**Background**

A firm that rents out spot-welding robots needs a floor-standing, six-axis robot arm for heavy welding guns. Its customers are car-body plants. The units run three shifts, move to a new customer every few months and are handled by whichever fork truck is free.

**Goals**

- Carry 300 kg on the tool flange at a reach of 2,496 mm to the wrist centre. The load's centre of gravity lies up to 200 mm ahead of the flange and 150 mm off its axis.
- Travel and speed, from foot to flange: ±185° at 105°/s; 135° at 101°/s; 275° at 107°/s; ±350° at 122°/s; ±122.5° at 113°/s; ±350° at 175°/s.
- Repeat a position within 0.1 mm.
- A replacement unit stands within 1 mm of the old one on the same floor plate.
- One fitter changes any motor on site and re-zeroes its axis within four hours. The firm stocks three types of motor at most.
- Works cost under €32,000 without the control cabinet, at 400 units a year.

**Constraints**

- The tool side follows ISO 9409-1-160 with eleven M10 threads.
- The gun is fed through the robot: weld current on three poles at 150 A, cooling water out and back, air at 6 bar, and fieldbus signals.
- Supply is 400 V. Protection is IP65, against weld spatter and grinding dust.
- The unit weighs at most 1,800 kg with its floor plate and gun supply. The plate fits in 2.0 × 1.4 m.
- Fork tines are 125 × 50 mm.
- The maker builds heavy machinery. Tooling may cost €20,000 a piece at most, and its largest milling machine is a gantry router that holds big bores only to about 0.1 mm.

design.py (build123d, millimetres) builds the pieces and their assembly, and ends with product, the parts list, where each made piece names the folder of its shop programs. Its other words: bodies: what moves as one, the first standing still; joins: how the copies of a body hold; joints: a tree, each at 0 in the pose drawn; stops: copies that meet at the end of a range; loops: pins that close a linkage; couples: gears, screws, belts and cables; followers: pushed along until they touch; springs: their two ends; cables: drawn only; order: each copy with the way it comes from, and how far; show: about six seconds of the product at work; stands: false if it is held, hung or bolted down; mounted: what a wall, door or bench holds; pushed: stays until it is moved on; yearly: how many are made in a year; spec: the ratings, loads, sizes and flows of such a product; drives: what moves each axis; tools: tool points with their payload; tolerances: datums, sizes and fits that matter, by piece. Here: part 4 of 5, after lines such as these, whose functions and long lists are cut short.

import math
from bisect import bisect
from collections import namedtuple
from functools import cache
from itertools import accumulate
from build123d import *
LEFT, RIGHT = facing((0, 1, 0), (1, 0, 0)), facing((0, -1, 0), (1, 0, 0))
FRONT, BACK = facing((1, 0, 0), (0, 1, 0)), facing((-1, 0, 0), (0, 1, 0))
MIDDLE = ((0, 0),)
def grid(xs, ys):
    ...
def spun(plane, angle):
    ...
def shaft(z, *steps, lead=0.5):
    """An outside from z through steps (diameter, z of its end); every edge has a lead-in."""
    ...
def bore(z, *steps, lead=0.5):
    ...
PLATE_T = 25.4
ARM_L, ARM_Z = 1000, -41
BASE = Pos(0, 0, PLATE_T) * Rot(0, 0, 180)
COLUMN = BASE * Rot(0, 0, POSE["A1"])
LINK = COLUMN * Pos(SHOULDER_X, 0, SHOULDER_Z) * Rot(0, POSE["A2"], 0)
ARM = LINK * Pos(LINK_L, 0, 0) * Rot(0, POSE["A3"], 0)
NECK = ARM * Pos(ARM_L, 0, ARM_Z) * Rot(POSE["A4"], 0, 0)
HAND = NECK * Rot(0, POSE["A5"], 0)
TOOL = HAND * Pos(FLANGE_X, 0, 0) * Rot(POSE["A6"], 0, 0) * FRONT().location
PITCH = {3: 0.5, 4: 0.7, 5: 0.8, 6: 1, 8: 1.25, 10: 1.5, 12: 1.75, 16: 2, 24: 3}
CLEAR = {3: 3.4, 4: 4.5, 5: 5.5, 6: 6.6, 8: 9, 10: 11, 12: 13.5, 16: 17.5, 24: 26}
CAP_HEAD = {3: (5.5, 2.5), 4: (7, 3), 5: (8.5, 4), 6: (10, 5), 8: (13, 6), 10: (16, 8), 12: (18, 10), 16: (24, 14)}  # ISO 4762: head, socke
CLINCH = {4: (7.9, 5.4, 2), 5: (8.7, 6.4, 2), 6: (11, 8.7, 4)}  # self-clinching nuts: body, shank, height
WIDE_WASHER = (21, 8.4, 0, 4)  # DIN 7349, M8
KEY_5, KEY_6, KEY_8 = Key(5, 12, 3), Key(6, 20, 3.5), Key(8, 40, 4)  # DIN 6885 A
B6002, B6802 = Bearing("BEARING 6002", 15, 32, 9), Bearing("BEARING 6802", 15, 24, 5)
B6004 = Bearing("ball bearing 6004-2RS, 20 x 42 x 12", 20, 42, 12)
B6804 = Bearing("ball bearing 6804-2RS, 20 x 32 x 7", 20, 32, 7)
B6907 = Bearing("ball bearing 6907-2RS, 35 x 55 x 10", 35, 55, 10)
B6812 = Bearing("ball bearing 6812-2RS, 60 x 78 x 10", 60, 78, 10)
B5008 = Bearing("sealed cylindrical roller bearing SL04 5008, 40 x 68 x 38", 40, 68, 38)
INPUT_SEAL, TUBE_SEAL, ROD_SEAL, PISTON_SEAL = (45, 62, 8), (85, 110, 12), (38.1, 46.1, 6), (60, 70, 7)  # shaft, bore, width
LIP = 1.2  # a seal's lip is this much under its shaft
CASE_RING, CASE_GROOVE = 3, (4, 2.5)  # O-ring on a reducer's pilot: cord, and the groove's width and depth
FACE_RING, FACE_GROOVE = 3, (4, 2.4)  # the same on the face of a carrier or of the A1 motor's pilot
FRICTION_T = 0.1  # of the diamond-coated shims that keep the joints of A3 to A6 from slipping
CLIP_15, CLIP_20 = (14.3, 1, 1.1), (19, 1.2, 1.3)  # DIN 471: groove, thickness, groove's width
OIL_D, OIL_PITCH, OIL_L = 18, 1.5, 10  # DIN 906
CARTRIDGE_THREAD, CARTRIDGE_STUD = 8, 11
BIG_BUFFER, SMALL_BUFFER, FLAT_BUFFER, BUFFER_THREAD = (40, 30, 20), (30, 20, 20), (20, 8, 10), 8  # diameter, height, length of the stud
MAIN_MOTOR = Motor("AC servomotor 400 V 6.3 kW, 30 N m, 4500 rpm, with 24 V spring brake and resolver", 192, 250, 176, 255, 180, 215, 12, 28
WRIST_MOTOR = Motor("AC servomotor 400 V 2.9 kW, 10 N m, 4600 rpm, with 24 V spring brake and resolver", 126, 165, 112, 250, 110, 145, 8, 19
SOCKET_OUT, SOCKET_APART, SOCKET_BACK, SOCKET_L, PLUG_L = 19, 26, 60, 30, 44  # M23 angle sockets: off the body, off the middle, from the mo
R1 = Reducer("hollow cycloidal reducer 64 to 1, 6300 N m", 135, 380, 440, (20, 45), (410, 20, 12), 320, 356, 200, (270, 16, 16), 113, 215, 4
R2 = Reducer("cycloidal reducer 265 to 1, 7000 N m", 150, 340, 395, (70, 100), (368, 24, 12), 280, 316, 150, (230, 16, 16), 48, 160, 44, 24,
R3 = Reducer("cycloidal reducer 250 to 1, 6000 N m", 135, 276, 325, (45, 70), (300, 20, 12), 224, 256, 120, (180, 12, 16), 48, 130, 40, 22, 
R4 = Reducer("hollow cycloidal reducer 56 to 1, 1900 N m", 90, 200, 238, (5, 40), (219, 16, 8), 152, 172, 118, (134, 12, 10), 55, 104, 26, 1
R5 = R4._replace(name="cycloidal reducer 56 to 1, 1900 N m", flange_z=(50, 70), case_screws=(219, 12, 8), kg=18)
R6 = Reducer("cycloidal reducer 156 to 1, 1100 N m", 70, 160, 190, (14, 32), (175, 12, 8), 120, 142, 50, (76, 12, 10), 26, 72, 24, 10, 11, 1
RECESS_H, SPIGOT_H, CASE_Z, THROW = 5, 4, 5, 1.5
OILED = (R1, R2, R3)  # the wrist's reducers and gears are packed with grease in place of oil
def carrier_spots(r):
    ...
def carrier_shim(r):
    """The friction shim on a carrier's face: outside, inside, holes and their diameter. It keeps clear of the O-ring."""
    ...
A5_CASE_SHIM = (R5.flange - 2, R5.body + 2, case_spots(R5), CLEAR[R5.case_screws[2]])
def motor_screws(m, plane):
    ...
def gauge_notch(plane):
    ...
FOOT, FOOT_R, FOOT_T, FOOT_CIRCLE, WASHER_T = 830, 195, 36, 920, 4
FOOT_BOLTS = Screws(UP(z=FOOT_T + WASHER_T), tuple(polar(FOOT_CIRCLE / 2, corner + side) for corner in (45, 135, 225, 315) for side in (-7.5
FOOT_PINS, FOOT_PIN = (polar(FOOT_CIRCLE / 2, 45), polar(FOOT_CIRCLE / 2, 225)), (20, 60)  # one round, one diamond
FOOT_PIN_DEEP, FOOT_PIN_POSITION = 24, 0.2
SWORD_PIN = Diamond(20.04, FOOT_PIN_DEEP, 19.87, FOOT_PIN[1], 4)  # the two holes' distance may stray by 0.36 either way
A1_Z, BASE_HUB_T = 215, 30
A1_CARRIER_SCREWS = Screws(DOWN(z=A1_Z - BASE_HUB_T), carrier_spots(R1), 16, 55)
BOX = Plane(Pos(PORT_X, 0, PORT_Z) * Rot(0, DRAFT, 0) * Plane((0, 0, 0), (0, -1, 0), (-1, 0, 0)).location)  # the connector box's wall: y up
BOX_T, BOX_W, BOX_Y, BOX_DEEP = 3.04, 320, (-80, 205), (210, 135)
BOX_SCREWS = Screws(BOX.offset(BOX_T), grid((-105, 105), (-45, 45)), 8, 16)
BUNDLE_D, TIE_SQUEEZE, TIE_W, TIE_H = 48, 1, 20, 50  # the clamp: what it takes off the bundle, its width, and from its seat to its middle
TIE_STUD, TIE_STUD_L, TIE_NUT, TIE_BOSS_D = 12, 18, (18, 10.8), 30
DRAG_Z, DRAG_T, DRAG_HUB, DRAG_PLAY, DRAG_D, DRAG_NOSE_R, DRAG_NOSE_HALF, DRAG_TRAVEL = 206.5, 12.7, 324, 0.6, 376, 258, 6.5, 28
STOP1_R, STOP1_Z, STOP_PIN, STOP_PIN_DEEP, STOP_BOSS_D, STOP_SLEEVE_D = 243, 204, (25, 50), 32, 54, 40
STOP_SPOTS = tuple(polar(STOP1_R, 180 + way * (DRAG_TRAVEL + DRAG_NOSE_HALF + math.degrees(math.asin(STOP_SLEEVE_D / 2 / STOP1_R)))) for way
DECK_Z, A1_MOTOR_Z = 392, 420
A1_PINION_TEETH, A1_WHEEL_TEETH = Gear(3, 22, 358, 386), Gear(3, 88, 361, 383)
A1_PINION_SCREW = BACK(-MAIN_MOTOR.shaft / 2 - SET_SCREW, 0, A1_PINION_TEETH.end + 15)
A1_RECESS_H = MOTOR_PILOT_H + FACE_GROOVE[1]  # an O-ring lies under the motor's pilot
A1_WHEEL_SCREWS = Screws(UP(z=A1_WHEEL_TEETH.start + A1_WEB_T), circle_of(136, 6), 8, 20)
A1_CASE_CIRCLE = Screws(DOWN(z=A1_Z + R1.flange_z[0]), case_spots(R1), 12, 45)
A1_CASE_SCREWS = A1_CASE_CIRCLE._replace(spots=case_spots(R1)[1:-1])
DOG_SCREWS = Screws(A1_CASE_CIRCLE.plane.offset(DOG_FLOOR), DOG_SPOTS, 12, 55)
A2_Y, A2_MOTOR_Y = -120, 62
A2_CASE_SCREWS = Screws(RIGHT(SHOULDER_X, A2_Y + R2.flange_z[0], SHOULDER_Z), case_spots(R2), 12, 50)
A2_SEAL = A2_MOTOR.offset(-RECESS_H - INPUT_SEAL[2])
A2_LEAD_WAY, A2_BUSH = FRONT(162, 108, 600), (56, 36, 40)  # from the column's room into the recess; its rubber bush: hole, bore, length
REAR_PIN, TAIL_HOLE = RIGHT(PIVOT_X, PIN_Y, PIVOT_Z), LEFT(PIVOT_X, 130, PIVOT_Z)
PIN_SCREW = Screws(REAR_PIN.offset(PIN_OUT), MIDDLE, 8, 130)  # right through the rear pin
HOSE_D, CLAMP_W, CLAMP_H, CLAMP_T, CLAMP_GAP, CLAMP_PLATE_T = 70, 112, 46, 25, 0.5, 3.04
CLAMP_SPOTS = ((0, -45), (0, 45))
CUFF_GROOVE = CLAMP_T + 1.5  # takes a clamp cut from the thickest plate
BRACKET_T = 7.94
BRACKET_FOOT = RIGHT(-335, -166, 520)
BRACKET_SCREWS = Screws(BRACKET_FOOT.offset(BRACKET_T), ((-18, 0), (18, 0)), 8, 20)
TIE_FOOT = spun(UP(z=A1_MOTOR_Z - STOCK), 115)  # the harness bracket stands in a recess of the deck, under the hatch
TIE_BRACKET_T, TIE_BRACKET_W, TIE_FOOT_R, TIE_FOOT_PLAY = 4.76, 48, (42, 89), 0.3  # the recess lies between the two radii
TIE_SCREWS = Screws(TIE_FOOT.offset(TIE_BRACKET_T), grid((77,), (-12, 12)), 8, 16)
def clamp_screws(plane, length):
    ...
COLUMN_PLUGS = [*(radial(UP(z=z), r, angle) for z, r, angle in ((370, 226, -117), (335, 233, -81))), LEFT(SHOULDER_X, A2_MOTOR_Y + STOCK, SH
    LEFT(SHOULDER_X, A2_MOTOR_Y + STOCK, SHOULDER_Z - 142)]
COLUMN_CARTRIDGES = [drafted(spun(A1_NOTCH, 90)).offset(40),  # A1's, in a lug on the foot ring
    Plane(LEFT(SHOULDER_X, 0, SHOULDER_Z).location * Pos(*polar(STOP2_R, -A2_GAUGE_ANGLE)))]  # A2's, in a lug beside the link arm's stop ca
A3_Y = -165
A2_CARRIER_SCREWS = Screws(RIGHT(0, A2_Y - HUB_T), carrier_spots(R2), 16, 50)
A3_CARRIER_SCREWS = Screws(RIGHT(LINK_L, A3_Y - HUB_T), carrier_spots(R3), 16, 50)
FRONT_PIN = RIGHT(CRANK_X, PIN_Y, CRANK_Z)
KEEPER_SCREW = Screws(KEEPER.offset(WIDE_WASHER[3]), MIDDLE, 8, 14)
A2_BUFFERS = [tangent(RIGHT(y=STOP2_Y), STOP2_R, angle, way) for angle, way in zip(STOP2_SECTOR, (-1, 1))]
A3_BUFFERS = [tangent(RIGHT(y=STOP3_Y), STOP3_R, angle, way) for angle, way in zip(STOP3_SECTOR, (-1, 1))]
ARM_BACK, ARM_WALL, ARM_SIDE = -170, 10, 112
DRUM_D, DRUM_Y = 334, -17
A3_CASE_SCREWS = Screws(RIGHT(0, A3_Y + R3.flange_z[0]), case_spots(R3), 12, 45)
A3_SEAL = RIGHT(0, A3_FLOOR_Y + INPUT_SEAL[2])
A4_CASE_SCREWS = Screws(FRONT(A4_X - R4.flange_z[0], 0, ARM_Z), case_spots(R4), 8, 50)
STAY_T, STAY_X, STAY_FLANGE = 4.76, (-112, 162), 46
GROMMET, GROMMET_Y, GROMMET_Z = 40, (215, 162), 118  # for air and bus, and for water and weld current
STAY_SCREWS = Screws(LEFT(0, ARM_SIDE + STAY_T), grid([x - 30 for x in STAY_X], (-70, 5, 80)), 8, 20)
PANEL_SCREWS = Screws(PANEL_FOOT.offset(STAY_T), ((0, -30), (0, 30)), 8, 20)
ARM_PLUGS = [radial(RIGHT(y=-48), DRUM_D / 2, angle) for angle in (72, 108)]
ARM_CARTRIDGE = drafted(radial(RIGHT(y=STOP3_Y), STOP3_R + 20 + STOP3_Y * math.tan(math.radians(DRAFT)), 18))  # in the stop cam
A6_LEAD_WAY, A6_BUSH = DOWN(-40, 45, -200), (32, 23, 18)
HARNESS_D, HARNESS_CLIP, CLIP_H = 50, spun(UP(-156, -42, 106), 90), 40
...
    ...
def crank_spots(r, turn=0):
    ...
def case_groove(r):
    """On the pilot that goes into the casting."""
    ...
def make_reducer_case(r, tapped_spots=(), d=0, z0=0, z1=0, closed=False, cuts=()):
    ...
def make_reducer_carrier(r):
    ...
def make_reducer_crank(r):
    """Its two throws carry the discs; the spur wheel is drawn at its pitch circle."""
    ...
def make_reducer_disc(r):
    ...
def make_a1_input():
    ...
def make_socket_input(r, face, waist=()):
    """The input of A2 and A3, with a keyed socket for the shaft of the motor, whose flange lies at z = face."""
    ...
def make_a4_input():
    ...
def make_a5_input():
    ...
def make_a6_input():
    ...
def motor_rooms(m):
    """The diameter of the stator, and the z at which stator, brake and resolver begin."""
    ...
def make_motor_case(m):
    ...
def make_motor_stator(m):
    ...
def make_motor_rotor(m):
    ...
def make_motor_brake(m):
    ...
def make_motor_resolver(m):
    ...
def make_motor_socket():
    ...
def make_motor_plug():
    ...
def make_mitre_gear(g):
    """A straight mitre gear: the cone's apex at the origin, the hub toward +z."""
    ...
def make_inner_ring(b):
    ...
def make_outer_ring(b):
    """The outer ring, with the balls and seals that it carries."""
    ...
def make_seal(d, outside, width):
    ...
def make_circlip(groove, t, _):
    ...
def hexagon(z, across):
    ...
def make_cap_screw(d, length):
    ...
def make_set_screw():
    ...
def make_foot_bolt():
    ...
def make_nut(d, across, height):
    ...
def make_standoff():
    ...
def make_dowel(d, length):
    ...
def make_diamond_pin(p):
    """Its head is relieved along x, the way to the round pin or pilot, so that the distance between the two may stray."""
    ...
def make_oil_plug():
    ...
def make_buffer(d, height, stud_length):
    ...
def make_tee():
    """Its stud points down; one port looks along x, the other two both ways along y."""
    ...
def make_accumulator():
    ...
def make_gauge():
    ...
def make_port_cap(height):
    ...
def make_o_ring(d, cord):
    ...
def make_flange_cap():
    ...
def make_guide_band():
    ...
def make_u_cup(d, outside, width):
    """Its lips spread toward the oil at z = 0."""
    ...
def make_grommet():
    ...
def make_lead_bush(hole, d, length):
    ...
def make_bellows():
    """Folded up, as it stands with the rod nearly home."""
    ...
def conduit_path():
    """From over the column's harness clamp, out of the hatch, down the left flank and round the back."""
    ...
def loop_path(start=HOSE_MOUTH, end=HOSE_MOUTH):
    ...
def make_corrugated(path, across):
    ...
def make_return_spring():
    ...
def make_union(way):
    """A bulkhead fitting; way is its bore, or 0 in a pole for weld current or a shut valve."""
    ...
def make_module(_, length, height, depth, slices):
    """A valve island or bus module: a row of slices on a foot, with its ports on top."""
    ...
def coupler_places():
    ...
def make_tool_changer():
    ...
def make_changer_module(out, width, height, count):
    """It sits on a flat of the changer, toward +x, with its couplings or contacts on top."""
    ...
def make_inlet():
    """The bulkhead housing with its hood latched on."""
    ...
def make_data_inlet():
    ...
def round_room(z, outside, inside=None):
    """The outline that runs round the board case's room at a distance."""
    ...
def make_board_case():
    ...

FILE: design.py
def make_case_gasket():
    with BuildPart() as gasket:
        extrude(round_room(CASE_H - 2, 4, 2), 2.5)
    return gasket.part


def make_case_lid():
    with BuildPart() as lid:
        extrude(round_room(CASE_H, CASE_RIM), CASE_LID_T)
        add(pins(CASE_LID_SCREWS.spots, CLEAR[4], CASE_H, CASE_H + CASE_LID_T), mode=Mode.SUBTRACT)
    return lid.part


def make_clinch_nut(d):
    body, shank, height = CLINCH[d]
    return turned(Plane.XY, shaft(-0.9, (shank, 0), (body, height), lead=0), ((d, -0.9), (d, height)))


def make_earth_lug():
    with BuildPart() as lug:
        extrude(sheet_face(oblong(8, 0, 32, 16, 4), [(0, 0, 8.4)]), 2)
        add(turned(FRONT(z=5), ((10, 14), (10, 32))))
    return lug.part


def make_harness_clip():
    with BuildPart() as clip:
        revolve(half_section(shaft(-10, (BUFFER_THREAD, 4), (14, CLIP_H - HARNESS_D / 2 - 2))), Axis.Z)
        add(turned(FRONT(z=CLIP_H), shaft(-10, (HARNESS_D + 10, 10)), bore(-10, (HARNESS_D + 1, 10))))
    return clip.part


def make_harness_clamp():
    """Two screws draw its rubber-lined halves onto the bundle; it stands on its lock nut. Drawn as one body"""
    lining, outside, ears = BUNDLE_D - TIE_SQUEEZE, BUNDLE_D + 8, grid((0,), (-35, 35))
    with BuildPart() as clamp:
        revolve(half_section(shaft(-TIE_STUD_L, (TIE_STUD, TIE_H - lining / 2), lead=1)), Axis.Z)
        extrude(hexagon(0, TIE_NUT[0]), TIE_NUT[1])
        with BuildSketch(FRONT(z=TIE_H)):
            Circle(outside / 2)
            Rectangle(outside + 28, 8)
            Circle(lining / 2, mode=Mode.SUBTRACT)
        extrude(amount=TIE_W / 2, both=True)
        add(pins(ears, CAP_HEAD[6][0], TIE_H + 4, TIE_H + 8))
    return clamp.part


def make_hose_cuff():
    """The rigid end of the dress hose, which the clamp at the flange grips."""
    return turned(Plane.XY, shaft(-30, (HOSE_D + 8, -CUFF_GROOVE / 2), (HOSE_D, CUFF_GROOVE / 2), (HOSE_D + 8, 30), lead=1), bore(-30, (HOSE_D - 10, 30)))


def screwed(frame, *sets):
    return [frame * place * make_cap_screw(screws.d, screws.length) for screws in sets for place in places(*screws)]


def copies(piece, *frames):
    return [frame * piece for frame in frames]


def main_bearings(r, frame):
    return copies(ring(r.race, r.carrier + 0.06, 0, r.bearing), *(frame * Pos(0, 0, z) for z in (r.plate - r.bearing, rear_plate(r))))


def motor_bearings(m, frames):
    return copies(ring(2 * m.shaft + 10, m.shaft + 2.04, 0, 16), *(frame * up(z) for frame in frames for z in (6, motor_rooms(m)[2] - 16)))


def output_seal(r):
    return make_seal(r.carrier - LIP, r.race, 7).moved(up(CASE_Z + 8) * FLIP)


def case_ring(r):
    return make_o_ring(case_groove(r)[0], CASE_RING).moved(up(sum(case_groove(r)[1:]) / 2))


def carrier_ring(r):
    return make_o_ring(r.recess + 20 - 2 * FACE_RING, FACE_RING).moved(up(FACE_GROOVE[1] / 2))


def make_friction_shim(outside, inside, spots, d):
    """It lies against the reducer's face at z = 0."""
    with BuildPart() as shim:
        add(ring(outside, inside, -FRICTION_T, 0))
        add(pins(spots, d, -1, 1), mode=Mode.SUBTRACT)
    return shim.part


def discs(r, frame):
    return copies(make_reducer_disc(r), frame * Pos(THROW, 0, r.plate + 1), frame * Pos(-THROW, 0, r.plate + r.disc + 2))


def cranks(r, frame):
    return copies(make_reducer_crank(r), *(frame * Pos(*spot) for spot in crank_spots(r)))


def up(z):
    return Pos(0, 0, z)


# ---------------------------------------------------------------- assembly

A5_INPUT = NECK * spun(LEFT(), 180 / BIG_MITRE.teeth).location
WRIST_CENTRE = WRIST_AXIS * up(ARM_L) * FLIP
LONG_DRIVES, CROSS_SHAFTS = (A4_ROTOR, A5_ROTOR), (FIRST_CROSS, SECOND_CROSS)
COUPLINGS = [*(drive * up(z) for drive in LONG_DRIVES for z in (SHAFT_X[0] + SHAFT_END - COUPLING_L, SHAFT_X[1] - SHAFT_END)),
    WRIST_AXIS * up(A6_SHAFT_BACK + SHAFT_END - COUPLING_L)]
HEAD_BEARINGS, PINION_BEARINGS = ([drive * up(z) for drive in LONG_DRIVES] for z in (HEAD_BEARING_X, PINION_BEARING_X))
TUBE_BEARINGS = [WRIST_AXIS * up(z) for z in (TUBE_BACK, TUBE_BEARING_X)]
A6_BEARINGS = [WRIST_AXIS * up(TUBE_FRONT - k * B6802.width) for k in (2, 1)]
CROSS_BEARINGS = [*(cross * up(z) for cross in CROSS_SHAFTS for z in (SMALL_MITRE.back, SIDE_FLOOR - B6002.width)), IDLER_AXIS * up(IDLER_BEARING_Y)]
SUPPORT_BEARINGS = [NECK * RIGHT(y=-SIDE_Y).location]
EYE_BEARINGS = [COLUMN * REAR_PIN.location, LINK * FRONT_PIN.location]
TEES = [BALANCER * port.location for port in PORTS]
TEE_SIDES = [side(0, way * TEE_D / 2, TEE_H).location for side, way in ((LEFT, 1), (RIGHT, -1))]
UNION_NUTS = [frame * plane.location * up(-t) * FLIP for frame, planes, t in ((ARM, PANEL_PORTS, STAY_T), (BASE, [*LID_UNIONS, DRAIN_VALVE], BOX_T))
    for plane in planes]
CLINCHED = [  # the sheet, its frame, the screws, and what they pass through before the nut
    *(("Box lid-1", BASE, inlet_screws(plane), 5 + BOX_T) for plane in INLETS), ("Connector box-1", BASE, CASE_SCREWS, CASE_FLOOR + BOX_T),
    *(("Connector box-1", BASE, screws, 2 * BOX_T) for screws in LID_SCREWS),
    ("Valve plate-1", ARM, MODULE_SCREWS, MODULE_FOOT + TRAY_T), ("Valve plate-1", ARM, VALVE_PLATE_SCREWS, 2 * TRAY_T),
    *((f"Housing stay-{k}", ARM, TRAY_SCREWS._replace(spots=TRAY_SCREWS.spots[3 * k - 3:3 * k]), TRAY_T + STAY_T) for k in (1, 2))]
CLINCH_NUTS = {d: [(sheet, frame * place * up(-grip) * FLIP) for sheet, frame, screws, grip in CLINCHED if screws.d == d for place in places(*screws)] for d in CLINCH}

if __name__ == "__main__":
    assembly = Compound(children=[
        BASE * up(-PLATE_T) * make_floor_plate(),  # Floor plate-1
        BASE * make_base(),  # Base-1
        COLUMN * make_column(),  # Rotating column-1
        LINK * make_link_arm(),  # Link arm-1
        ARM * make_forearm(),  # Forearm-1
        NECK * make_wrist_neck(),  # Wrist neck-1
        HAND * make_swing_frame(),  # Swing frame-1
        HAND * DOME.location * make_wrist_cover(),  # Wrist cover-1
        HAND * make_side_case(),  # Side case-1
        HAND * make_side_cover(),  # Side cover-1
        TOOL * make_tool_flange(),  # Tool flange-1
        TOOL * up(-ISO_RECESS - 1) * make_flange_cap(),  # Flange cap-1

        REDUCERS[0] * make_reducer_case(R1),  # A1 reducer case-1
        *main_bearings(R1, REDUCERS[0]),  # A1 main bearing
        REDUCERS[0] * output_seal(R1),  # A1 output seal-1
        REDUCERS[0] * case_ring(R1),  # A1 case ring-1
        CARRIERS[0] * make_reducer_carrier(R1),  # A1 reducer carrier-1
        CARRIERS[0] * carrier_ring(R1),  # A1 carrier ring-1
        *discs(R1, CARRIERS[0]),  # A1 cycloid disc
        *cranks(R1, CARRIERS[0]),  # A1 eccentric shaft
        REDUCERS[0] * make_a1_input(),  # A1 reducer input-1
        REDUCERS[1] * make_reducer_case(R2),  # A2 reducer case-1
        *main_bearings(R2, REDUCERS[1]),  # A2 main bearing
        REDUCERS[1] * output_seal(R2),  # A2 output seal-1
        REDUCERS[1] * case_ring(R2),  # A2 case ring-1
        CARRIERS[1] * make_reducer_carrier(R2),  # A2 reducer carrier-1
        CARRIERS[1] * carrier_ring(R2),  # A2 carrier ring-1
        *discs(R2, CARRIERS[1]),  # A2 cycloid disc
        *cranks(R2, CARRIERS[1]),  # A2 eccentric shaft
        REDUCERS[1] * make_socket_input(R2, A2_MOTOR_Y - A2_Y),  # A2 reducer input-1
        REDUCERS[2] * make_reducer_case(R3),  # A3 reducer case-1
        *main_bearings(R3, REDUCERS[2]),  # A3 main bearing
        REDUCERS[2] * output_seal(R3),  # A3 output seal-1
        REDUCERS[2] * case_ring(R3),  # A3 case ring-1
        CARRIERS[2] * make_reducer_carrier(R3),  # A3 reducer carrier-1
        CARRIERS[2] * carrier_ring(R3),  # A3 carrier ring-1
        CARRIERS[2] * make_friction_shim(*carrier_shim(R3)),  # A3 friction shim-1
        *discs(R3, CARRIERS[2]),  # A3 cycloid disc
        *cranks(R3, CARRIERS[2]),  # A3 eccentric shaft
        REDUCERS[2] * make_socket_input(R3, ARM_SIDE - A3_Y, [(INPUT_SEAL[0], DRUM_Y - A3_Y), (32, 36 - A3_Y)]),  # A3 reducer input-1
        REDUCERS[3] * make_reducer_case(R4, GEARBOX_SCREWS.spots, GEARBOX_SCREWS.d, R4.length - 18, R4.length, cuts=[gauge_notch(A4_NOTCH)]),  # A4 reducer case-1
        *main_bearings(R4, REDUCERS[3]),  # A4 main bearing
        REDUCERS[3] * output_seal(R4),  # A4 output seal-1
        REDUCERS[3] * case_ring(R4),  # A4 case ring-1
        CARRIERS[3] * make_reducer_carrier(R4),  # A4 reducer carrier-1
        CARRIERS[3] * make_friction_shim(*carrier_shim(R4)),  # A4 friction shim-1
        *discs(R4, CARRIERS[3]),  # A4 cycloid disc
        *cranks(R4, CARRIERS[3]),  # A4 eccentric shaft
        REDUCERS[3] * make_a4_input(),  # A4 reducer input-1
        REDUCERS[4] * make_reducer_case(R5, DOME_SCREWS.spots, DOME_SCREWS.d, R5.flange_z[1] - 14, R5.flange_z[1], closed=True),  # A5 reducer case-1
        *main_bearings(R5, REDUCERS[4]),  # A5 main bearing
        REDUCERS[4] * output_seal(R5),  # A5 output seal-1
        REDUCERS[4] * case_ring(R5),  # A5 case ring-1
        REDUCERS[4] * up(R5.flange_z[0]) * make_friction_shim(*A5_CASE_SHIM),  # A5 case shim-1
        CARRIERS[4] * make_reducer_carrier(R5),  # A5 reducer carrier-1
        CARRIERS[4] * make_friction_shim(*carrier_shim(R5)),  # A5 friction shim-1
        *discs(R5, CARRIERS[4]),  # A5 cycloid disc
        *cranks(R5, CARRIERS[4]),  # A5 eccentric shaft
        A5_INPUT * up(HEAD_Y) * make_a5_input(),  # A5 reducer input-1
        REDUCERS[5] * make_reducer_case(R6),  # A6 reducer case-1
        *main_bearings(R6, REDUCERS[5]),  # A6 main bearing
        REDUCERS[5] * output_seal(R6),  # A6 output seal-1
        REDUCERS[5] * case_ring(R6),  # A6 case ring-1
        CARRIERS[5] * make_reducer_carrier(R6),  # A6 reducer carrier-1
        CARRIERS[5] * make_friction_shim(*carrier_shim(R6)),  # A6 friction shim-1
        *discs(R6, CARRIERS[5]),  # A6 cycloid disc
        *cranks(R6, CARRIERS[5]),  # A6 eccentric shaft
        A6_INPUT * up(A6_X - CROSS_X) * FLIP * make_a6_input(),  # A6 reducer input-1

        *copies(make_motor_case(MAIN_MOTOR), *MAIN_MOTORS),  # Main motor case
        *copies(make_motor_stator(MAIN_MOTOR), *MAIN_MOTORS),  # Main motor stator
        *copies(make_motor_rotor(MAIN_MOTOR), A1_ROTOR * up(A1_MOTOR_Z), REDUCERS[1] * up(A2_MOTOR_Y - A2_Y), REDUCERS[2] * up(ARM_SIDE - A3_Y)),  # Main motor rotor
        *copies(make_motor_brake(MAIN_MOTOR), *MAIN_MOTORS),  # Main motor brake
        *copies(make_motor_resolver(MAIN_MOTOR), *MAIN_MOTORS),  # Main motor resolver
        *motor_bearings(MAIN_MOTOR, MAIN_MOTORS),  # Main motor bearing
        *copies(make_motor_socket(), *MAIN_SOCKETS),  # Main motor socket
        *copies(make_motor_case(WRIST_MOTOR), *WRIST_MOTORS),  # Wrist motor case
        *copies(make_motor_stator(WRIST_MOTOR), *WRIST_MOTORS),  # Wrist motor stator
        *copies(make_motor_rotor(WRIST_MOTOR), A4_ROTOR * up(ARM_BACK) * FLIP, A5_ROTOR * up(ARM_BACK) * FLIP, WRIST_AXIS * up(A6_MOTOR_X) * FLIP),  # Wrist motor rotor
        *copies(make_motor_brake(WRIST_MOTOR), *WRIST_MOTORS),  # Wrist motor brake
        *copies(make_motor_resolver(WRIST_MOTOR), *WRIST_MOTORS),  # Wrist motor resolver
        *motor_bearings(WRIST_MOTOR, WRIST_MOTORS),  # Wrist motor bearing
        *copies(make_motor_socket(), *WRIST_SOCKETS),  # Wrist motor socket
        *copies(make_motor_plug(), *(socket * up(SOCKET_L) for socket in MAIN_SOCKETS + WRIST_SOCKETS)),  # Motor plug

        BASE * make_cable_tube(),  # Cable tube-1
        COLUMN * up(DECK_Z) * make_seal(*TUBE_SEAL),  # Tube seal-1

        *copies(make_seal(*INPUT_SEAL), COLUMN * A2_SEAL.location, ARM * A3_SEAL.location * up(INPUT_SEAL[2]) * FLIP),  # Input seal
        COLUMN * make_a1_wheel(),  # A1 wheel-1
        A1_ROTOR * make_a1_pinion(),  # A1 pinion-1
        A1_ROTOR * A1_PINION_SCREW.location * make_set_screw(),  # Pinion screw-1
        MAIN_MOTORS[0] * up(FACE_GROOVE[1] / 2 - A1_RECESS_H) * make_o_ring(MAIN_MOTOR.pilot - 2 * FACE_RING, FACE_RING),  # Motor seal-1
        WRIST_AXIS * make_wrist_gear_housing(),  # Wrist gear housing-1
        *copies(make_connecting_shaft(), *LONG_DRIVES),  # Connecting shaft
        *copies(make_coupling(), *COUPLINGS),  # Coupling
        *copies(make_set_screw(), *(coupling * COUPLING_SCREW.location for coupling in COUPLINGS)),  # Coupling screw
        A4_ROTOR * make_a4_pinion(),  # A4 pinion-1
        A5_ROTOR * make_a5_pinion(),  # A5 pinion-1
        WRIST_AXIS * make_a4_wheel(),  # A4 wheel-1
        WRIST_AXIS * make_a5_wheel(),  # A5 wheel-1
        WRIST_AXIS * make_a5_hollow_shaft(),  # A5 hollow shaft-1
        WRIST_AXIS * make_a6_shaft(),  # A6 shaft-1
        *copies(make_mitre_gear(BIG_MITRE), WRIST_CENTRE, A5_INPUT),  # A5 mitre gear
        *copies(make_mitre_gear(SMALL_MITRE), WRIST_CENTRE, *CROSS_SHAFTS, A6_INPUT),  # A6 mitre gear
        NECK * RIGHT().location * make_trunnion(),  # Trunnion-1
        SECOND_CROSS * make_bearing_sleeve(),  # Bearing sleeve-1
        *copies(make_transfer_pinion(), *CROSS_SHAFTS),  # Transfer pinion
        IDLER_AXIS * make_idler_gear(),  # Idler gear-1
        IDLER_AXIS * make_idler_pin(),  # Idler pin-1
        IDLER_AXIS * up(IDLER_GROOVE[1]) * make_circlip(*CLIP_15),  # Idler circlip-1
        *copies(make_circlip(*CLIP_20), *(drive * up(PINION_BEARING_X - CLIP_20[1]) for drive in LONG_DRIVES)),  # Pinion circlip
        *copies(key_body(KEY_6), *(drive * key_place(*key) for drive in LONG_DRIVES for key in LONG_SHAFT_KEYS + PINION_KEYS), *(WRIST_AXIS * key_place(*key) for key in A5_TUBE_KEYS + A6_SHAFT_KEYS[:1])),  # Shaft key
        *copies(key_body(KEY_5), WRIST_AXIS * key_place(*A6_SHAFT_KEYS[1]), *(cross * key_place(*TRANSFER_KEYS[0]) for cross in CROSS_SHAFTS)),  # Mitre key
        *copies(make_inner_ring(B6004), *HEAD_BEARINGS),  # Pinion head bearing inner
        *copies(make_outer_ring(B6004), *HEAD_BEARINGS),  # Pinion head bearing outer
        *copies(make_inner_ring(B6804), *PINION_BEARINGS),  # Pinion bearing inner
        *copies(make_outer_ring(B6804), *PINION_BEARINGS),  # Pinion bearing outer
        *copies(make_inner_ring(B6907), *TUBE_BEARINGS),  # Hollow shaft bearing inner
        *copies(make_outer_ring(B6907), *TUBE_BEARINGS),  # Hollow shaft bearing outer
        *copies(make_inner_ring(B6802), *A6_BEARINGS),  # A6 shaft bearing inner
        *copies(make_outer_ring(B6802), *A6_BEARINGS),  # A6 shaft bearing outer
        *copies(make_inner_ring(B6002), *CROSS_BEARINGS),  # Cross bearing inner
        *copies(make_outer_ring(B6002), *CROSS_BEARINGS),  # Cross bearing outer
        *copies(make_inner_ring(B6812), *SUPPORT_BEARINGS),  # Support bearing inner
        *copies(make_outer_ring(B6812), *SUPPORT_BEARINGS),  # Support bearing outer
        *copies(make_inner_ring(B5008), *EYE_BEARINGS),  # Eye bearing inner
        *copies(make_outer_ring(B5008), *EYE_BEARINGS),  # Eye bearing outer

        *copies(make_balancer_eye(), BALANCER * FRONT().location.inverse(), BALANCER * up(CRANK.length) * BACK().location.inverse()),  # Balancer eye
        BALANCER * make_balancer_cap(),  # Balancer cap-1
        BALANCER * up(EYE_REACH) * ring(*EYE_SHIM),  # Eye shim-1
        BALANCER * make_balancer_barrel(),  # Balancer barrel-1
        BALANCER * make_balancer_gland(),  # Balancer gland-1
        ROD * make_piston_rod(),  # Piston rod-1
        ROD * make_piston(),  # Piston-1
        ROD * up(sum(STUD_GROOVE[1:]) / 2) * make_o_ring(*STUD_RING),  # Stud seal-1
        ROD * up(PISTON_SEAL_Z) * FLIP * make_u_cup(*PISTON_SEAL),  # Piston seal-1
        ROD * up(GUIDE_BAND_Z) * make_guide_band(),  # Guide band-1
        BALANCER * up(ROD_BUSH_Z) * ring(*ROD_BUSH),  # Rod bush-1
        BALANCER * up(ROD_SEAL_Z) * make_u_cup(*ROD_SEAL),  # Rod seal-1
        BALANCER * up((BARREL_Z[1] + GLAND_FLOOR) / 2) * make_o_ring(*GLAND_RING),  # Gland seal-1
        BALANCER * up(HEAD_END - 12) * make_bellows(),  # Bellows-1
        EYE_BEARINGS[0] * make_rear_pin(),  # Rear pin-1
        EYE_BEARINGS[1] * make_front_pin(),  # Front pin-1
        *copies(ring(*WIDE_WASHER), COLUMN * PIN_SCREW.plane.location * FLIP, LINK * KEEPER_SCREW.plane.location * FLIP),  # Pin washer
        *copies(make_tee(), *TEES),  # Port block
        *copies(make_accumulator(), *(tee * FRONT(TEE_D / 2, 0, TEE_H).location for tee in TEES)),  # Accumulator
        TEES[1] * TEE_SIDES[1] * make_gauge(),  # Pressure gauge-1
        TEES[0] * TEE_SIDES[0] * make_port_cap(24),  # Burst disc-1
        *copies(make_port_cap(8), TEES[0] * TEE_SIDES[1], TEES[1] * TEE_SIDES[0]),  # Port plug

        COLUMN * A1_CASE_CIRCLE.plane.location * make_stop_dog(),  # Stop dog-1
        BASE * up(DRAG_Z) * make_drag_ring(),  # Drag ring-1
        *copies(make_dowel(*STOP_PIN), *(BASE * Pos(x, y, STOP1_Z - STOP_PIN_DEEP) for x, y in STOP_SPOTS)),  # Stop pin
        *copies(ring(STOP_SLEEVE_D, STOP_PIN[0] - 0.5, 0, STOP_PIN[1] - STOP_PIN_DEEP), *(BASE * Pos(x, y, STOP1_Z) for x, y in STOP_SPOTS)),  # A1 buffer
        *copies(make_buffer(*BIG_BUFFER), *(LINK * plane.location for plane in A2_BUFFERS)),  # A2 buffer
        *copies(make_buffer(*SMALL_BUFFER), *(ARM * plane.location for plane in A3_BUFFERS)),  # A3 buffer
        *copies(make_buffer(*FLAT_BUFFER), *(NECK * plane.location for plane in A5_BUFFERS)),  # A5 buffer
        *copies(make_gauge_cartridge(), *(COLUMN * plane.location for plane in COLUMN_CARTRIDGES), ARM * ARM_CARTRIDGE.location, NECK * NECK_CARTRIDGE.location, HAND * SIDE_CARTRIDGE.location, HAND * HAND_CARTRIDGE.location),  # Gauge cartridge
        *copies(make_oil_plug(), *(COLUMN * plane.location for plane in COLUMN_PLUGS), *(ARM * plane.location for plane in ARM_PLUGS)),  # Oil plug

        BASE * BOX.location * make_connector_box(),  # Connector box-1
        BASE * LID.location * make_box_lid(),  # Box lid-1
        BASE * BOARD.location * make_resolver_board(),  # Resolver board-1
        *copies(make_standoff(), *(BASE * place * up(-BOARD_T - STANDOFF_H) for place in places(*BOARD_SCREWS))),  # Standoff
        BASE * CASE.location * make_board_case(),  # Board case-1
        BASE * CASE.location * make_case_gasket(),  # Case gasket-1
        BASE * CASE.location * make_case_lid(),  # Case lid-1
        BASE * INLETS[0].location * make_inlet(),  # Motor connector-1
        BASE * INLETS[1].location * make_inlet(),  # Weld connector-1
        *copies(make_data_inlet(), *(BASE * plane.location for plane in DATA_INLETS)),  # Data connector
        *copies(make_nut(DATA_THREAD[0], 30, 5), *(BASE * plane.location * up(-BOX_T) * FLIP for plane in DATA_INLETS)),  # Connector nut
        *copies(make_earth_lug(), BASE * EARTH_LUG.location, BASE * BOND_LUG.location),  # Earth lug
        COLUMN * make_corrugated(conduit_path(), (1, 0, 0)),  # Column conduit-1
        COLUMN * BRACKET_FOOT.location * make_conduit_bracket(),  # Conduit bracket-1
        *copies(make_clamp_half(), *(clamp * half * CLAMP_STANDS for clamp in CLAMPS for half in (Pos(), up(2 * CLAMP_H) * FLIP))),  # Clamp half
        *copies(make_clamp_plate(), *(clamp * up(2 * CLAMP_H) for clamp in CLAMPS)),  # Clamp plate
        ARM * HARNESS_CLIP.location * make_harness_clip(),  # Harness clip-1
        COLUMN * TIE_FOOT.location * make_harness_bracket(),  # Harness bracket-1
        *copies(make_harness_clamp(), *TIES),  # Harness clamp
        TIES[1] * up(-TIE_BRACKET_T) * FLIP * make_nut(TIE_STUD, *TIE_NUT),  # Harness clamp nut-1
        COLUMN * A2_LEAD_WAY.location * make_lead_bush(*A2_BUSH),  # A2 lead bush-1
        ARM * A6_LEAD_WAY.location * make_lead_bush(*A6_BUSH),  # A6 lead bush-1

        ARM * tray_sheet().plane.location * make_hose_housing(),  # Hose housing-1
        *copies(make_housing_stay(), *(ARM * Pos(x, 0, 0) * stay_sheet().plane.location for x in STAY_X)),  # Housing stay
        *copies(make_grommet(), *(ARM * BACK(x, y, GROMMET_Z).location for x in STAY_X for y in GROMMET_Y)),  # Grommet
        ARM * make_corrugated(loop_path(), (0, 0, 1)),  # Dress hose-1
        ARM * make_return_spring(),  # Return spring-1
        ARM * FRONT(SPRING_SEAT_X, LOOP_Y + LOOP_R, HOSE_Z).location * ring(2 * CLAMP_H - 1, HOSE_D, 0, SPRING_SEAT_L),  # Spring seat-1
        ARM * GUIDE.location * CLAMP_STANDS * make_hose_guide(),  # Hose guide-1
        ARM * valve_sheet().plane.location * make_valve_plate(),  # Valve plate-1
        ARM * ISLAND[0].location * make_module(*ISLAND, 7),  # Valve island-1
        ARM * FIELDBUS[0].location * make_module(*FIELDBUS, 3),  # Bus module-1
        ARM * panel_sheet().plane.location * make_union_panel(),  # Union panel-1
        *copies(make_union(9), *(ARM * plane.location for plane in AIR_UNIONS + WATER_UNIONS), *(BASE * plane.location for plane in [*LID_UNIONS, A1_DRAIN])),  # Union
        BASE * DRAIN_VALVE.location * make_union(0),  # Drain valve-1
        *copies(make_union(0), *(ARM * plane.location for plane in WELD_POLES)),  # Weld pole
        *copies(make_nut(UNION_THREAD[0], 24, 8), *UNION_NUTS),  # Union nut
        TOOL * up(HOLDER_Z) * make_hose_holder(),  # Hose holder-1
        CLAMPS[3] * FRONT(z=CLAMP_H).location * make_hose_cuff(),  # Hose cuff-1
        TOOL * make_tool_changer(),  # Tool changer-1
        TOOL * Rot(0, 0, COUPLER_SIDES[0]) * make_changer_module(*MEDIA_MODULE),  # Media module-1
        TOOL * Rot(0, 0, COUPLER_SIDES[1]) * make_changer_module(*SIGNAL_MODULE),  # Signal module-1
        TOOL * Rot(0, 0, COUPLER_SIDES[2]) * make_changer_module(*CURRENT_MODULE),  # Weld current module-1
        TOOL * Pos(*ISO_SPOTS[0], -FLANGE_DOWEL.deep) * Rot(0, 0, 90) * make_diamond_pin(FLANGE_DOWEL),  # Flange dowel-1

        *copies(make_foot_bolt(), *(BASE * place for place in places(*FOOT_BOLTS))),  # Foot bolt
        *copies(ring(44, 25, 0, WASHER_T), *(BASE * place * up(-WASHER_T) for place in places(*FOOT_BOLTS))),  # Foot washer
        BASE * Pos(*FOOT_PINS[0], -FOOT_PIN_DEEP) * make_dowel(*FOOT_PIN),  # Foot pin-1
        BASE * Pos(*FOOT_PINS[1], -FOOT_PIN_DEEP) * Rot(0, 0, 45) * make_diamond_pin(SWORD_PIN),  # Sword pin-1
        *screwed(BASE, A1_CARRIER_SCREWS),  # A1 carrier screw
        *screwed(COLUMN, A1_CASE_SCREWS),  # A1 case screw
        *screwed(COLUMN, DOG_SCREWS),  # Dog screw
        *screwed(COLUMN, PIN_SCREW),  # Pin screw
        *screwed(LINK, KEEPER_SCREW),  # Keeper screw
        *screwed(COLUMN, A1_WHEEL_SCREWS),  # A1 wheel screw
        *screwed(COLUMN, A2_CASE_SCREWS),  # A2 case screw
        *screwed(LINK, A2_CARRIER_SCREWS),  # A2 carrier screw
        *screwed(LINK, A3_CARRIER_SCREWS),  # A3 carrier screw
        *screwed(ARM, A3_CASE_SCREWS),  # A3 case screw
        *screwed(ARM, A4_CASE_SCREWS),  # A4 case screw
        *screwed(WRIST_AXIS, GEARBOX_SCREWS),  # Gear housing screw
        *screwed(NECK, NECK_SCREWS),  # Neck screw
        *screwed(NECK, TRUNNION_SCREWS),  # Trunnion screw
        *screwed(HAND, A5_CASE_SCREWS),  # A5 case screw
        *screwed(HAND, A6_CASE_SCREWS),  # A6 case screw
        *screwed(HAND, SIDE_SCREWS),  # Side case screw
        *screwed(HAND, SIDE_COVER_SCREWS),  # Side cover screw
        *screwed(HAND * DOME.location, DOME_SCREWS),  # Wrist cover screw
        *screwed(TOOL, FLANGE_SCREWS),  # Flange screw
        *screwed(TOOL, CHANGER_SCREWS),  # Changer screw
        *[TOOL * place * make_cap_screw(*COUPLER_SCREWS[2:]) for place in coupler_places()],  # Coupler screw
        *screwed(TOOL, HOLDER_SCREW),  # Holder screw
        *[screw for motor in MAIN_MOTORS for screw in screwed(motor, motor_screws(MAIN_MOTOR, Plane.XY))],  # Main motor screw
        *[screw for motor in WRIST_MOTORS for screw in screwed(motor, motor_screws(WRIST_MOTOR, Plane.XY))],  # Wrist motor screw
        *[screw for clamp in CLAMPS for screw in screwed(clamp, clamp_screws(Plane.XY, 110))],  # Clamp screw
        *copies(make_nut(8, 13, 6.8), *(clamp * Pos(*spot, -t) * FLIP for clamp, t in zip(CLAMPS[1:], (BRACKET_T, TRAY_T)) for spot in CLAMP_SPOTS)),  # Clamp nut
        *screwed(BASE, BOX_SCREWS),  # Box screw
        *screwed(BASE, *LID_SCREWS),  # Lid screw
        *screwed(BASE, BOARD_SCREWS),  # Board screw
        *screwed(BASE, *map(inlet_screws, INLETS)),  # Connector screw
        *screwed(BASE, CASE_SCREWS),  # Board case screw
        *screwed(BASE, CASE_LID_SCREWS),  # Case lid screw
        *screwed(BASE, EARTH_SCREW, BOND_SCREW),  # Earth screw
        *copies(make_clinch_nut(4), *(place for _, place in CLINCH_NUTS[4])),  # Clinch nut M4
        *copies(make_clinch_nut(5), *(place for _, place in CLINCH_NUTS[5])),  # Clinch nut M5
        *copies(make_clinch_nut(6), *(place for _, place in CLINCH_NUTS[6])),  # Clinch nut M6
        *screwed(COLUMN, BRACKET_SCREWS),  # Bracket screw
        *screwed(COLUMN, TIE_SCREWS),  # Harness bracket screw
        *screwed(ARM, STAY_SCREWS),  # Stay screw
        *screwed(ARM, TRAY_SCREWS),  # Housing screw
        *screwed(ARM, GUIDE_SCREWS),  # Guide screw
        *screwed(ARM, VALVE_PLATE_SCREWS),  # Valve plate screw
        *screwed(ARM, MODULE_SCREWS),  # Module screw
        *screwed(ARM, PANEL_SCREWS),  # Panel screw
    ])


# ---------------------------------------------------------------- product

def spot(frame, *point):
    return list((frame * Pos(*point)).position) if point else list(frame.position)


def heading(frame, *way):
    return list(((frame * Pos(*(way or (0, 0, 1)))).position - frame.position).normalized())


def some(name, *numbers):
    return [f"{name}-{k}" for k in numbers]


def every(name, count):
    return some(name, *range(1, count + 1))


def rings(name, *numbers):
    return [f"{name} {side}-{k}" for k in numbers for side in ("inner", "outer")]


ORANGE, BLACK, STEEL, BLACKENED, ZINC = "#f07a22 paint", "#1c1c1e paint", "steel", "blackened steel", "zinc steel"
IRON, CAST_ALLOY, GEAR_STEEL, SHAFT_STEEL, SHEET_STEEL = "ductile iron", "aluminium A356", "case-hardening steel 16MnCr5", "alloy steel 42CrMo4", "mild steel S235"
MADE = {
    "Floor plate": (SHEET_STEEL, "#2f5fb8 paint"), "Base": (IRON, BLACK), "Rotating column": (IRON, ORANGE), "Link arm": (IRON, ORANGE),
    "Forearm": (CAST_ALLOY, ORANGE),
    "Wrist neck": (IRON, ORANGE), "Swing frame": (IRON, ORANGE), "Wrist cover": (CAST_ALLOY, ORANGE), "Side case": (CAST_ALLOY, ORANGE),
    "Side cover": (CAST_ALLOY, ORANGE),
    "Tool flange": (SHAFT_STEEL, STEEL), "Cable tube": (SHEET_STEEL, BLACKENED), "Wrist gear housing": ("aluminium 6061-T6", "aluminium"),
    "Trunnion": ("steel C45", ORANGE),
    **dict.fromkeys(("A1 wheel", "A1 pinion", "A4 pinion", "A5 pinion", "A4 wheel", "A5 wheel", "Transfer pinion", "Idler gear"), (GEAR_STEEL, STEEL)),
    **dict.fromkeys(("Connecting shaft", "Coupling", "A5 hollow shaft", "A6 shaft", "Bearing sleeve", "Idler pin", "Rear pin", "Front pin", "Piston"),
        (SHAFT_STEEL, STEEL)),
    "Balancer eye": (IRON, BLACK), "Balancer cap": (SHAFT_STEEL, BLACK), "Balancer barrel": ("structural steel S355", BLACK),
    "Balancer gland": ("steel C45", BLACK), "Piston rod": ("hardened shaft steel", "chrome"),
    "Gauge cartridge": ("free-cutting steel 11SMnPb30", ZINC), "Resolver board": ("FR4", "green plastic"),
    **dict.fromkeys(("Connector box", "Box lid", "Conduit bracket", "Housing stay", "Union panel"), (SHEET_STEEL, BLACK)), "Valve plate": (SHEET_STEEL, ZINC),
    "Hose housing": ("aluminium 5052-H32", BLACK), "Hose holder": ("aluminium 6061-T6", "aluminium"), "Clamp half": ("acetal (POM)", "black plastic"),
    "Hose guide": ("acetal (POM)", "black plastic"),
    "Clamp plate": (SHEET_STEEL, BLACK), "Drag ring": (SHAFT_STEEL, BLACKENED), "Stop dog": (SHAFT_STEEL, BLACKENED), "Harness bracket": (SHEET_STEEL, BLACK)}

# name: the screws, the bodies that carry each set of them
FASTENERS = {
    "A1 carrier screw": (A1_CARRIER_SCREWS, "base"), "A1 case screw": (A1_CASE_SCREWS, "column"), "A1 wheel screw": (A1_WHEEL_SCREWS, "A1 input"),
    "A2 case screw": (A2_CASE_SCREWS, "column"),
    "Dog screw": (DOG_SCREWS, "column"), "Pin screw": (PIN_SCREW, "column"), "Keeper screw": (KEEPER_SCREW, "link arm"),
    "A2 carrier screw": (A2_CARRIER_SCREWS, "link arm"), "A3 carrier screw": (A3_CARRIER_SCREWS, "link arm"), "A3 case screw": (A3_CASE_SCREWS, "forearm"),
    "A4 case screw": (A4_CASE_SCREWS, "forearm"),
    "Gear housing screw": (GEARBOX_SCREWS, "forearm"), "Neck screw": (NECK_SCREWS, "neck"), "Trunnion screw": (TRUNNION_SCREWS, "neck"),
    "A5 case screw": (A5_CASE_SCREWS, "hand"), "A6 case screw": (A6_CASE_SCREWS, "hand"),
    "Side case screw": (SIDE_SCREWS, "hand"), "Side cover screw": (SIDE_COVER_SCREWS, "hand"), "Wrist cover screw": (DOME_SCREWS, "hand"),
    "Flange screw": (FLANGE_SCREWS, "flange"), "Changer screw": (CHANGER_SCREWS, "flange"),
    "Coupler screw": (COUPLER_SCREWS, *["flange"] * 3), "Holder screw": (HOLDER_SCREW, "flange"),
    "Main motor screw": (motor_screws(MAIN_MOTOR, Plane.XY), "column", "column", "forearm"),
    "Wrist motor screw": (motor_screws(WRIST_MOTOR, Plane.XY), *["forearm"] * 3),
    "Clamp screw": (clamp_screws(Plane.XY, 110), "column", "column", "forearm", "flange"), "Box screw": (BOX_SCREWS, "base"),
    "Lid screw": (LID_SCREWS[0], "base", "base"), "Board screw": (BOARD_SCREWS, "base"),
    "Connector screw": (inlet_screws(Plane.XY), "base", "base"), "Board case screw": (CASE_SCREWS, "base"), "Case lid screw": (CASE_LID_SCREWS, "base"),
    "Earth screw": (EARTH_SCREW, "base", "base"), "Bracket screw": (BRACKET_SCREWS, "column"), "Stay screw": (STAY_SCREWS, "forearm"),
    "Housing screw": (TRAY_SCREWS, "forearm"),
    "Guide screw": (GUIDE_SCREWS, "forearm"), "Valve plate screw": (VALVE_PLATE_SCREWS, "forearm"), "Module screw": (MODULE_SCREWS, "forearm"),
    "Panel screw": (PANEL_SCREWS, "forearm"), "Harness bracket screw": (TIE_SCREWS, "column")}


def screw_set(name, k=1):
    count = len(FASTENERS[name][0].spots)
    return every(name, k * count)[-count:]


def thread(male, d, pitch, start, end):
    return {"male": male, "d": d, "pitch": pitch, "from": list(start), "to": list(end)}


def stud(d, pitch, z0, z1):
    return [thread(True, d, pitch, (0, 0, z0), (0, 0, z1))]


def tappings(spots, d, z0, z1):
    return [thread(False, d, PITCH[d], (x, y, z0), (x, y, z1)) for x, y in spots]


def bought(name, finish, grams, material="steel C45", **more):
    return {"bought": name, "finish": finish, "material": material, **({"grams": round(grams, 1)} if grams else {}), **more}


def reducer_pieces(k, r, case_threads=(), input_threads=()):
    """The catalogue's mass is shared out among the unit's parts; its shafts weigh as drawn."""
    g = 1000 * r.kg
    return {f"A{k} reducer case": bought(r.name, BLACKENED, 0.3 * g, threads=list(case_threads)),
        f"A{k} main bearing": bought(r.name, STEEL, 0.03 * g, "bearing steel 100Cr6"),
        f"A{k} output seal": bought(r.name, "brown rubber", 0.002 * g, "rubber FKM"),
        f"A{k} reducer carrier": bought(r.name, STEEL, 0.32 * g, threads=tappings(carrier_spots(r), r.carrier_screws[2], 0, r.plate - 8)),
        f"A{k} case ring": bought(r.name, "black rubber", 0.027 * r.body, "rubber NBR"),
        f"A{k} cycloid disc": bought(r.name, STEEL, 0.095 * g, "bearing steel 100Cr6"), f"A{k} eccentric shaft": bought(r.name, STEEL, 0, GEAR_STEEL),
        f"A{k} reducer input": bought(r.name, STEEL, 0, GEAR_STEEL, threads=list(input_threads))}


def motor_pieces(kind, m):
    g = 1000 * m.kg
    return {f"{kind} motor case": bought(m.name, BLACK, 0.24 * g, "aluminium 6061-T6"), f"{kind} motor stator": bought(m.name, "copper", 0.4 * g),
        f"{kind} motor rotor": bought(m.name, STEEL, 0.21 * g), f"{kind} motor brake": bought(m.name, BLACKENED, 0.1 * g),
        f"{kind} motor resolver": bought(m.name, "copper", 0.012 * g), f"{kind} motor bearing": bought(m.name, STEEL, 0.013 * g, "bearing steel 100Cr6"),
        f"{kind} motor socket": bought(m.name, "nickel", 0.006 * g, "zinc")}


def bearing_pieces(name, b, grams):
    return {f"{name} {side}": bought(b.name, STEEL, share * grams, "bearing steel 100Cr6") for side, share in (("inner", 0.3), ("outer", 0.7))}


def shim_piece(outside, inside, spots, d):
    return bought(f"diamond-coated friction shim {outside} x {inside} x {FRICTION_T}, with {len(spots)} holes of {d}", "nickel", 0)


BOARD_CASE = "flanged die-cast enclosure IP66, 214 x 128 x 66, with gasket and seven glands M12"
HOSE_PACK = "dress hose NW 70, corrugated polyurethane, with return spring and spring seat"
PIECES = {
    **{name: {"folder": name.lower().replace(" ", "_"), "material": material, "finish": finish} for name, (material, finish) in MADE.items()},
    **{name: {"bought": f"ISO4762 M{screws.d}x{screws.length}", "finish": BLACKENED} for name, (screws, *_) in FASTENERS.items()},
    **reducer_pieces(1, R1, input_threads=tappings(A1_WHEEL_SCREWS.spots, 8, A1_WHEEL_TEETH.start - A1_Z, A1_WHEEL_TEETH.start - A1_Z - 13)),
    **reducer_pieces(2, R2), **reducer_pieces(3, R3),
    **reducer_pieces(4, R4, tappings(GEARBOX_SCREWS.spots, 6, R4.length, R4.length - 18)),
    **reducer_pieces(5, R5, tappings(DOME_SCREWS.spots, 5, R5.flange_z[1], R5.flange_z[1] - 14)), **reducer_pieces(6, R6),
    **{f"A{k} carrier ring": bought(r.name, "black rubber", 0.03 * r.recess, "rubber NBR") for k, r in enumerate(OILED, 1)},
    **{f"A{k} friction shim": shim_piece(*carrier_shim(r)) for k, r in enumerate((R3, R4, R5, R6), 3)}, "A5 case shim": shim_piece(*A5_CASE_SHIM),
    **motor_pieces("Main", MAIN_MOTOR), **motor_pieces("Wrist", WRIST_MOTOR), **bearing_pieces("Pinion head bearing", B6004, 69),
    **bearing_pieces("Pinion bearing", B6804, 18), **bearing_pieces("Hollow shaft bearing", B6907, 75), **bearing_pieces("A6 shaft bearing", B6802, 7),
    **bearing_pieces("Cross bearing", B6002, 30), **bearing_pieces("Support bearing", B6812, 105), **bearing_pieces("Eye bearing", B5008, 560),
    "Motor plug": bought("keyed circular plug M23, 630 V 30 A", "nickel", 90, "zinc", threads=[thread(False, 23, 1, (0, 0, -8), (0, 0, 0))]),
    "Tube seal": bought("rotary shaft seal 85 x 110 x 12, type A, FKM", "brown rubber", 70, "rubber FKM"),
    "Input seal": bought("rotary shaft seal 45 x 62 x 8, type A, FKM", "brown rubber", 18, "rubber FKM"),
    "Rod seal": bought("hydraulic rod seal 38.1 x 46.1 x 6, u-cup, 400 bar", "black rubber", 3.5, "rubber NBR"),
    "Piston seal": bought("hydraulic piston seal 60 x 70 x 7, u-cup, 400 bar", "black rubber", 8, "rubber NBR"),
    "Guide band": bought("split piston guide ring 67 x 70 x 9.5", "black plastic", 4, "acetal (POM)", flexible=True),
    "Rod bush": bought("PTFE-lined plain bush 38.1 x 42.1 x 25.4", STEEL, 48),
    "Flange cap": bought("rubber-covered sealing cap 30 x 6", "black rubber", 6, "rubber NBR"),
    "Motor seal": {"bought": "ORING 174x3", "material": "rubber NBR"}, "Gland seal": {"bought": "ORING 72x2", "material": "rubber NBR"},
    "Stud seal": {"bought": "ORING 38x2.5", "material": "rubber NBR"}, "Eye shim": bought("shim ring DIN 988, 25 x 36 x 0.5", STEEL, 2.1),
    "A5 mitre gear": bought("hardened mitre gear, module 2.5, 30 teeth, bore 35 with keyway", STEEL, 380, GEAR_STEEL),
    "A6 mitre gear": bought("hardened mitre gear, module 2, 20 teeth, bore 14 with keyway", STEEL, 75, GEAR_STEEL),
    "Idler circlip": bought("shaft circlip DIN 471 15 x 1, groove 14.3 x 1.1", BLACKENED, 0.7, "spring steel", flexible=True),
    "Pinion circlip": bought("shaft circlip DIN 471 20 x 1.2, groove 19 x 1.3", BLACKENED, 1.3, "spring steel", flexible=True),
    "Shaft key": bought("parallel key DIN6885 A 6 x 6 x 20, steel C45", STEEL, 5.3), "Mitre key": bought("parallel key DIN6885 A 5 x 5 x 12, steel C45", STEEL, 2.1),
    "Bellows": bought("rod bellows 58/37, 42 to 335 long", "black rubber", 90, "rubber NBR"),
    "Port block": bought("adjustable hydraulic cross adapter M22x1.5 with locking collar, M18x1.5, 2 x G1/4, 400 bar", ZINC, 560,
        threads=[*stud(*PORT_THREAD, 0, -14), thread(False, TEE_PORT, 1.5, (TEE_D / 2, 0, TEE_H), (5, 0, TEE_H)),
            *(thread(False, GAUGE_THREAD, 1.337, (0, way * TEE_D / 2, TEE_H), (0, way * 9.5, TEE_H)) for way in (-1, 1))]),
    "Accumulator": bought(f"diaphragm accumulator 0.75 l, 330 bar, M18x1.5, charged with nitrogen to {GAS_BAR} bar", BLACK, 3000, threads=stud(TEE_PORT, 1.5, 0, -12)),
    "Pressure gauge": bought("back-entry pressure gauge 63, 0 to 400 bar, G1/4", BLACK, 200, threads=stud(GAUGE_THREAD, 1.337, 0, -8)),
    "Burst disc": bought("burst disc plug 330 bar, G1/4", "brass", 60, threads=stud(GAUGE_THREAD, 1.337, 0, -8)),
    "Port plug": bought("hexagon plug G1/4, 400 bar", ZINC, 28, threads=stud(GAUGE_THREAD, 1.337, 0, -8)),
    "A2 buffer": bought("rubber stop buffer 40 x 30, one stud M8", "light grey rubber", 70, "rubber NR", threads=stud(8, PITCH[8], 0, -BIG_BUFFER[2])),
    "A3 buffer": bought("rubber stop buffer 30 x 20, one stud M8", "light grey rubber", 35, "rubber NR", threads=stud(8, PITCH[8], 0, -SMALL_BUFFER[2])),
    "A5 buffer": bought("rubber stop buffer 20 x 8, one stud M8", "black rubber", 10, "rubber NR", threads=stud(8, PITCH[8], 0, -FLAT_BUFFER[2])),
    "A1 buffer": bought("rubber buffer sleeve 40 x 24.5 x 18", "black rubber", 17, "rubber NR"),
    "A2 lead bush": bought("rubber cable grommet for a 56 mm hole, bore 36, 40 long", "black rubber", 70, "rubber NBR"), "A6 lead bush": bought("rubber cable grommet for a 32 mm hole, bore 23, 18 long", "black rubber", 9, "rubber NBR"),
    "Grommet": bought("rubber grommet for a 40 mm hole, 40 x 32, 5 mm panel", "black rubber", 9, "rubber NBR", flexible=True),
    **{name: {"bought": "ISO4026 M6x6", "finish": BLACKENED} for name in ("Coupling screw", "Pinion screw")},
    **{f"Clinch nut M{d}": {"bought": f"CLINCH M{d}", "finish": ZINC} for d in CLINCH}, "Union nut": {"bought": "ISO4035 M16x1.5", "finish": ZINC},
    "Pin washer": bought("thick washer DIN 7349, 8.4 x 21 x 4", ZINC, 9.1),
    "Oil plug": bought("taper screw plug DIN906 M18x1.5, steel, hexagon socket 8", ORANGE, 16.2, SHEET_STEEL,
        threads=[{**stud(OIL_D, OIL_PITCH, 0, -OIL_L)[0], "taper": "1:16"}]),
    "Standoff": bought("hexagon standoff M3 x 10, male and female", "brass", 2, "brass C360",
        threads=[*stud(3, PITCH[3], 0, -BOX_T), *tappings(MIDDLE, 3, STANDOFF_H, 3)]),
    "Board case": bought(BOARD_CASE, "aluminium", 750, "aluminium A380",
        threads=[*tappings(CASE_LID_SCREWS.spots, 4, CASE_H, CASE_H - 8), *tappings(STANDOFF_SPOTS, 3, CASE_FLOOR, 1)]),
    "Case lid": bought(BOARD_CASE, "aluminium", 295, "aluminium A380"), "Case gasket": bought(BOARD_CASE, "black rubber", 3.6, "rubber NBR"),
    **{f"{name} connector": bought(f"heavy-duty connector size 16 B, {rating}, bulkhead housing with hood and gasket", "grey paint", 620, "aluminium A380")
        for name, rating in (("Motor", "690 V 40 A"), ("Weld", "3 poles, 690 V 150 A"))},
    "Data connector": bought("circular data connector M25, 8 poles, 24 V 2 A, with plug", "nickel", 130, "zinc", threads=stud(*DATA_THREAD, 0, -11)),
    "Connector nut": bought("thin lock nut M25x1.5", "nickel", 14, "brass C360", threads=[thread(False, *DATA_THREAD, (0, 0, 0), (0, 0, 5))]),
    "Earth lug": bought("ring terminal 16 mm2, M8", "tin", 12, "copper"),
    "Harness clip": bought("rubber-lined hose hanger 50 with M8 stud", ZINC, 70, threads=stud(8, PITCH[8], 4, -10)),
    "Harness clamp": bought("rubber-lined two-screw pipe clamp 44 to 50, with M12 stud and lock nut", ZINC, 150,
        threads=stud(TIE_STUD, PITCH[TIE_STUD], 0, -TIE_STUD_L)),
    "Harness clamp nut": {"bought": "ISO4032 M12", "finish": ZINC},
    "Column conduit": bought("corrugated conduit NW 70, polyurethane", "#242628 plastic", 700, "TPU"), "Dress hose": bought(HOSE_PACK, "#3a3c3e plastic", 900, "TPU"),
    "Return spring": bought(HOSE_PACK, "#77797a paint", 2400, "spring steel"), "Spring seat": bought(HOSE_PACK, "black plastic", 70, "PA6"),
    "Hose cuff": bought("hose end cuff NW 70", "black plastic", 90, "PA6"),
    "Valve island": bought("valve island, 7 valves, 24 V 8 W, 6 bar", "#b4b4ae plastic", 1300, "aluminium 6061-T6"),
    "Bus module": bought("fieldbus input and output module, 24 V 6 W", "#c4c4c0 plastic", 600, "PBT-GF30"),
    "Union": bought("bulkhead union M16x1.5", "nickel", 110, "brass C360", threads=stud(*UNION_THREAD, 0, -UNION_SHANK)),
    "Drain valve": bought("self-closing bulkhead oil drain valve M16x1.5", "nickel", 140, "brass C360", threads=stud(*UNION_THREAD, 0, -UNION_SHANK)),
    "Weld pole": bought("insulated single-pole bulkhead connector M16x1.5, 1000 V 150 A, with plug", "black plastic", 70, "PA6",
        threads=stud(*UNION_THREAD, 0, -UNION_SHANK)),
    "Tool changer": bought("robot tool changer, robot side, ISO 9409-1-160, 350 kg, 6 bar", "aluminium", 6500, "aluminium 7075-T6",
        threads=[thread(False, 6, PITCH[6], spot(place, 0, 0, -21), spot(place, 0, 0, -32)) for place in coupler_places()]),
    "Media module": bought("air and water coupling module, 6 ports, 10 bar", "aluminium", 2400, "aluminium 6061-T6"),
    "Signal module": bought("signal contact module, 24 V 3 A", "#343c58 plastic", 600, "PBT-GF30"),
    "Weld current module": bought("weld current contact module, 3 poles, 690 V 150 A", "black plastic", 900, "PBT-GF30"),
    "Flange dowel": bought("flat-sided locating pin 10 x 25, shank s6", STEEL, 11), "Foot pin": {"bought": "ISO2338 20x60"},
    "Sword pin": bought("flat-sided locating pin 20 x 60, shank r6", STEEL, 103), "Stop pin": {"bought": "ISO2338 25x50"},
    "Foot bolt": {"bought": "ISO4017 M24x65", "finish": ZINC}, "Foot washer": {"bought": "ISO7089 M24", "finish": ZINC}, "Clamp nut": {"bought": "ISO4032 M8"}}
for kind in ("Main", "Wrist"):
    PIECES[f"{kind} motor socket"]["threads"] = stud(23, 1, SOCKET_L - 8, SOCKET_L)

# Threads cut on the lathe: male, diameter, pitch, from z, to z
THREADS = {
    "Balancer cap": [(True, STUD, THREAD_PITCH, EYE_REACH - STUD_L, CAP_Z - RELIEF_W),
        (False, BARREL_THREAD, THREAD_PITCH, BARREL_Z[0] + BARREL_GRIP, BARREL_Z[0] + RELIEF_W)],
    "Balancer barrel": [(True, BARREL_THREAD, THREAD_PITCH, BARREL_Z[0], BARREL_GROOVES[0][1]), (True, BARREL_THREAD, THREAD_PITCH, BARREL_Z[1], BARREL_GROOVES[1][2])],
    "Balancer gland": [(False, BARREL_THREAD, THREAD_PITCH, BARREL_Z[1] - BARREL_GRIP, BARREL_Z[1] - RELIEF_W)],
    "Piston rod": [(True, STUD, THREAD_PITCH, -STUD_L, -RELIEF_W), (True, STUD, THREAD_PITCH, ROD_L + STUD_L, ROD_L + RELIEF_W)],
    "Piston": [(False, STUD, THREAD_PITCH, 0, -PISTON_L)],
    "Gauge cartridge": [(True, CARTRIDGE_THREAD, PITCH[CARTRIDGE_THREAD], CARTRIDGE.outside[0][1], CARTRIDGE_GROOVES[0][1])]}
for name, cut in THREADS.items():
    PIECES[name]["threads"] = [thread(male, d, pitch, (0, 0, z0), (0, 0, z1)) for male, d, pitch, z0, z1 in cut]
PIECES["Balancer eye"]["threads"] = [thread(False, STUD, THREAD_PITCH, (EYE_REACH, 0, 0), (B5008.outside / 2, 0, 0))]
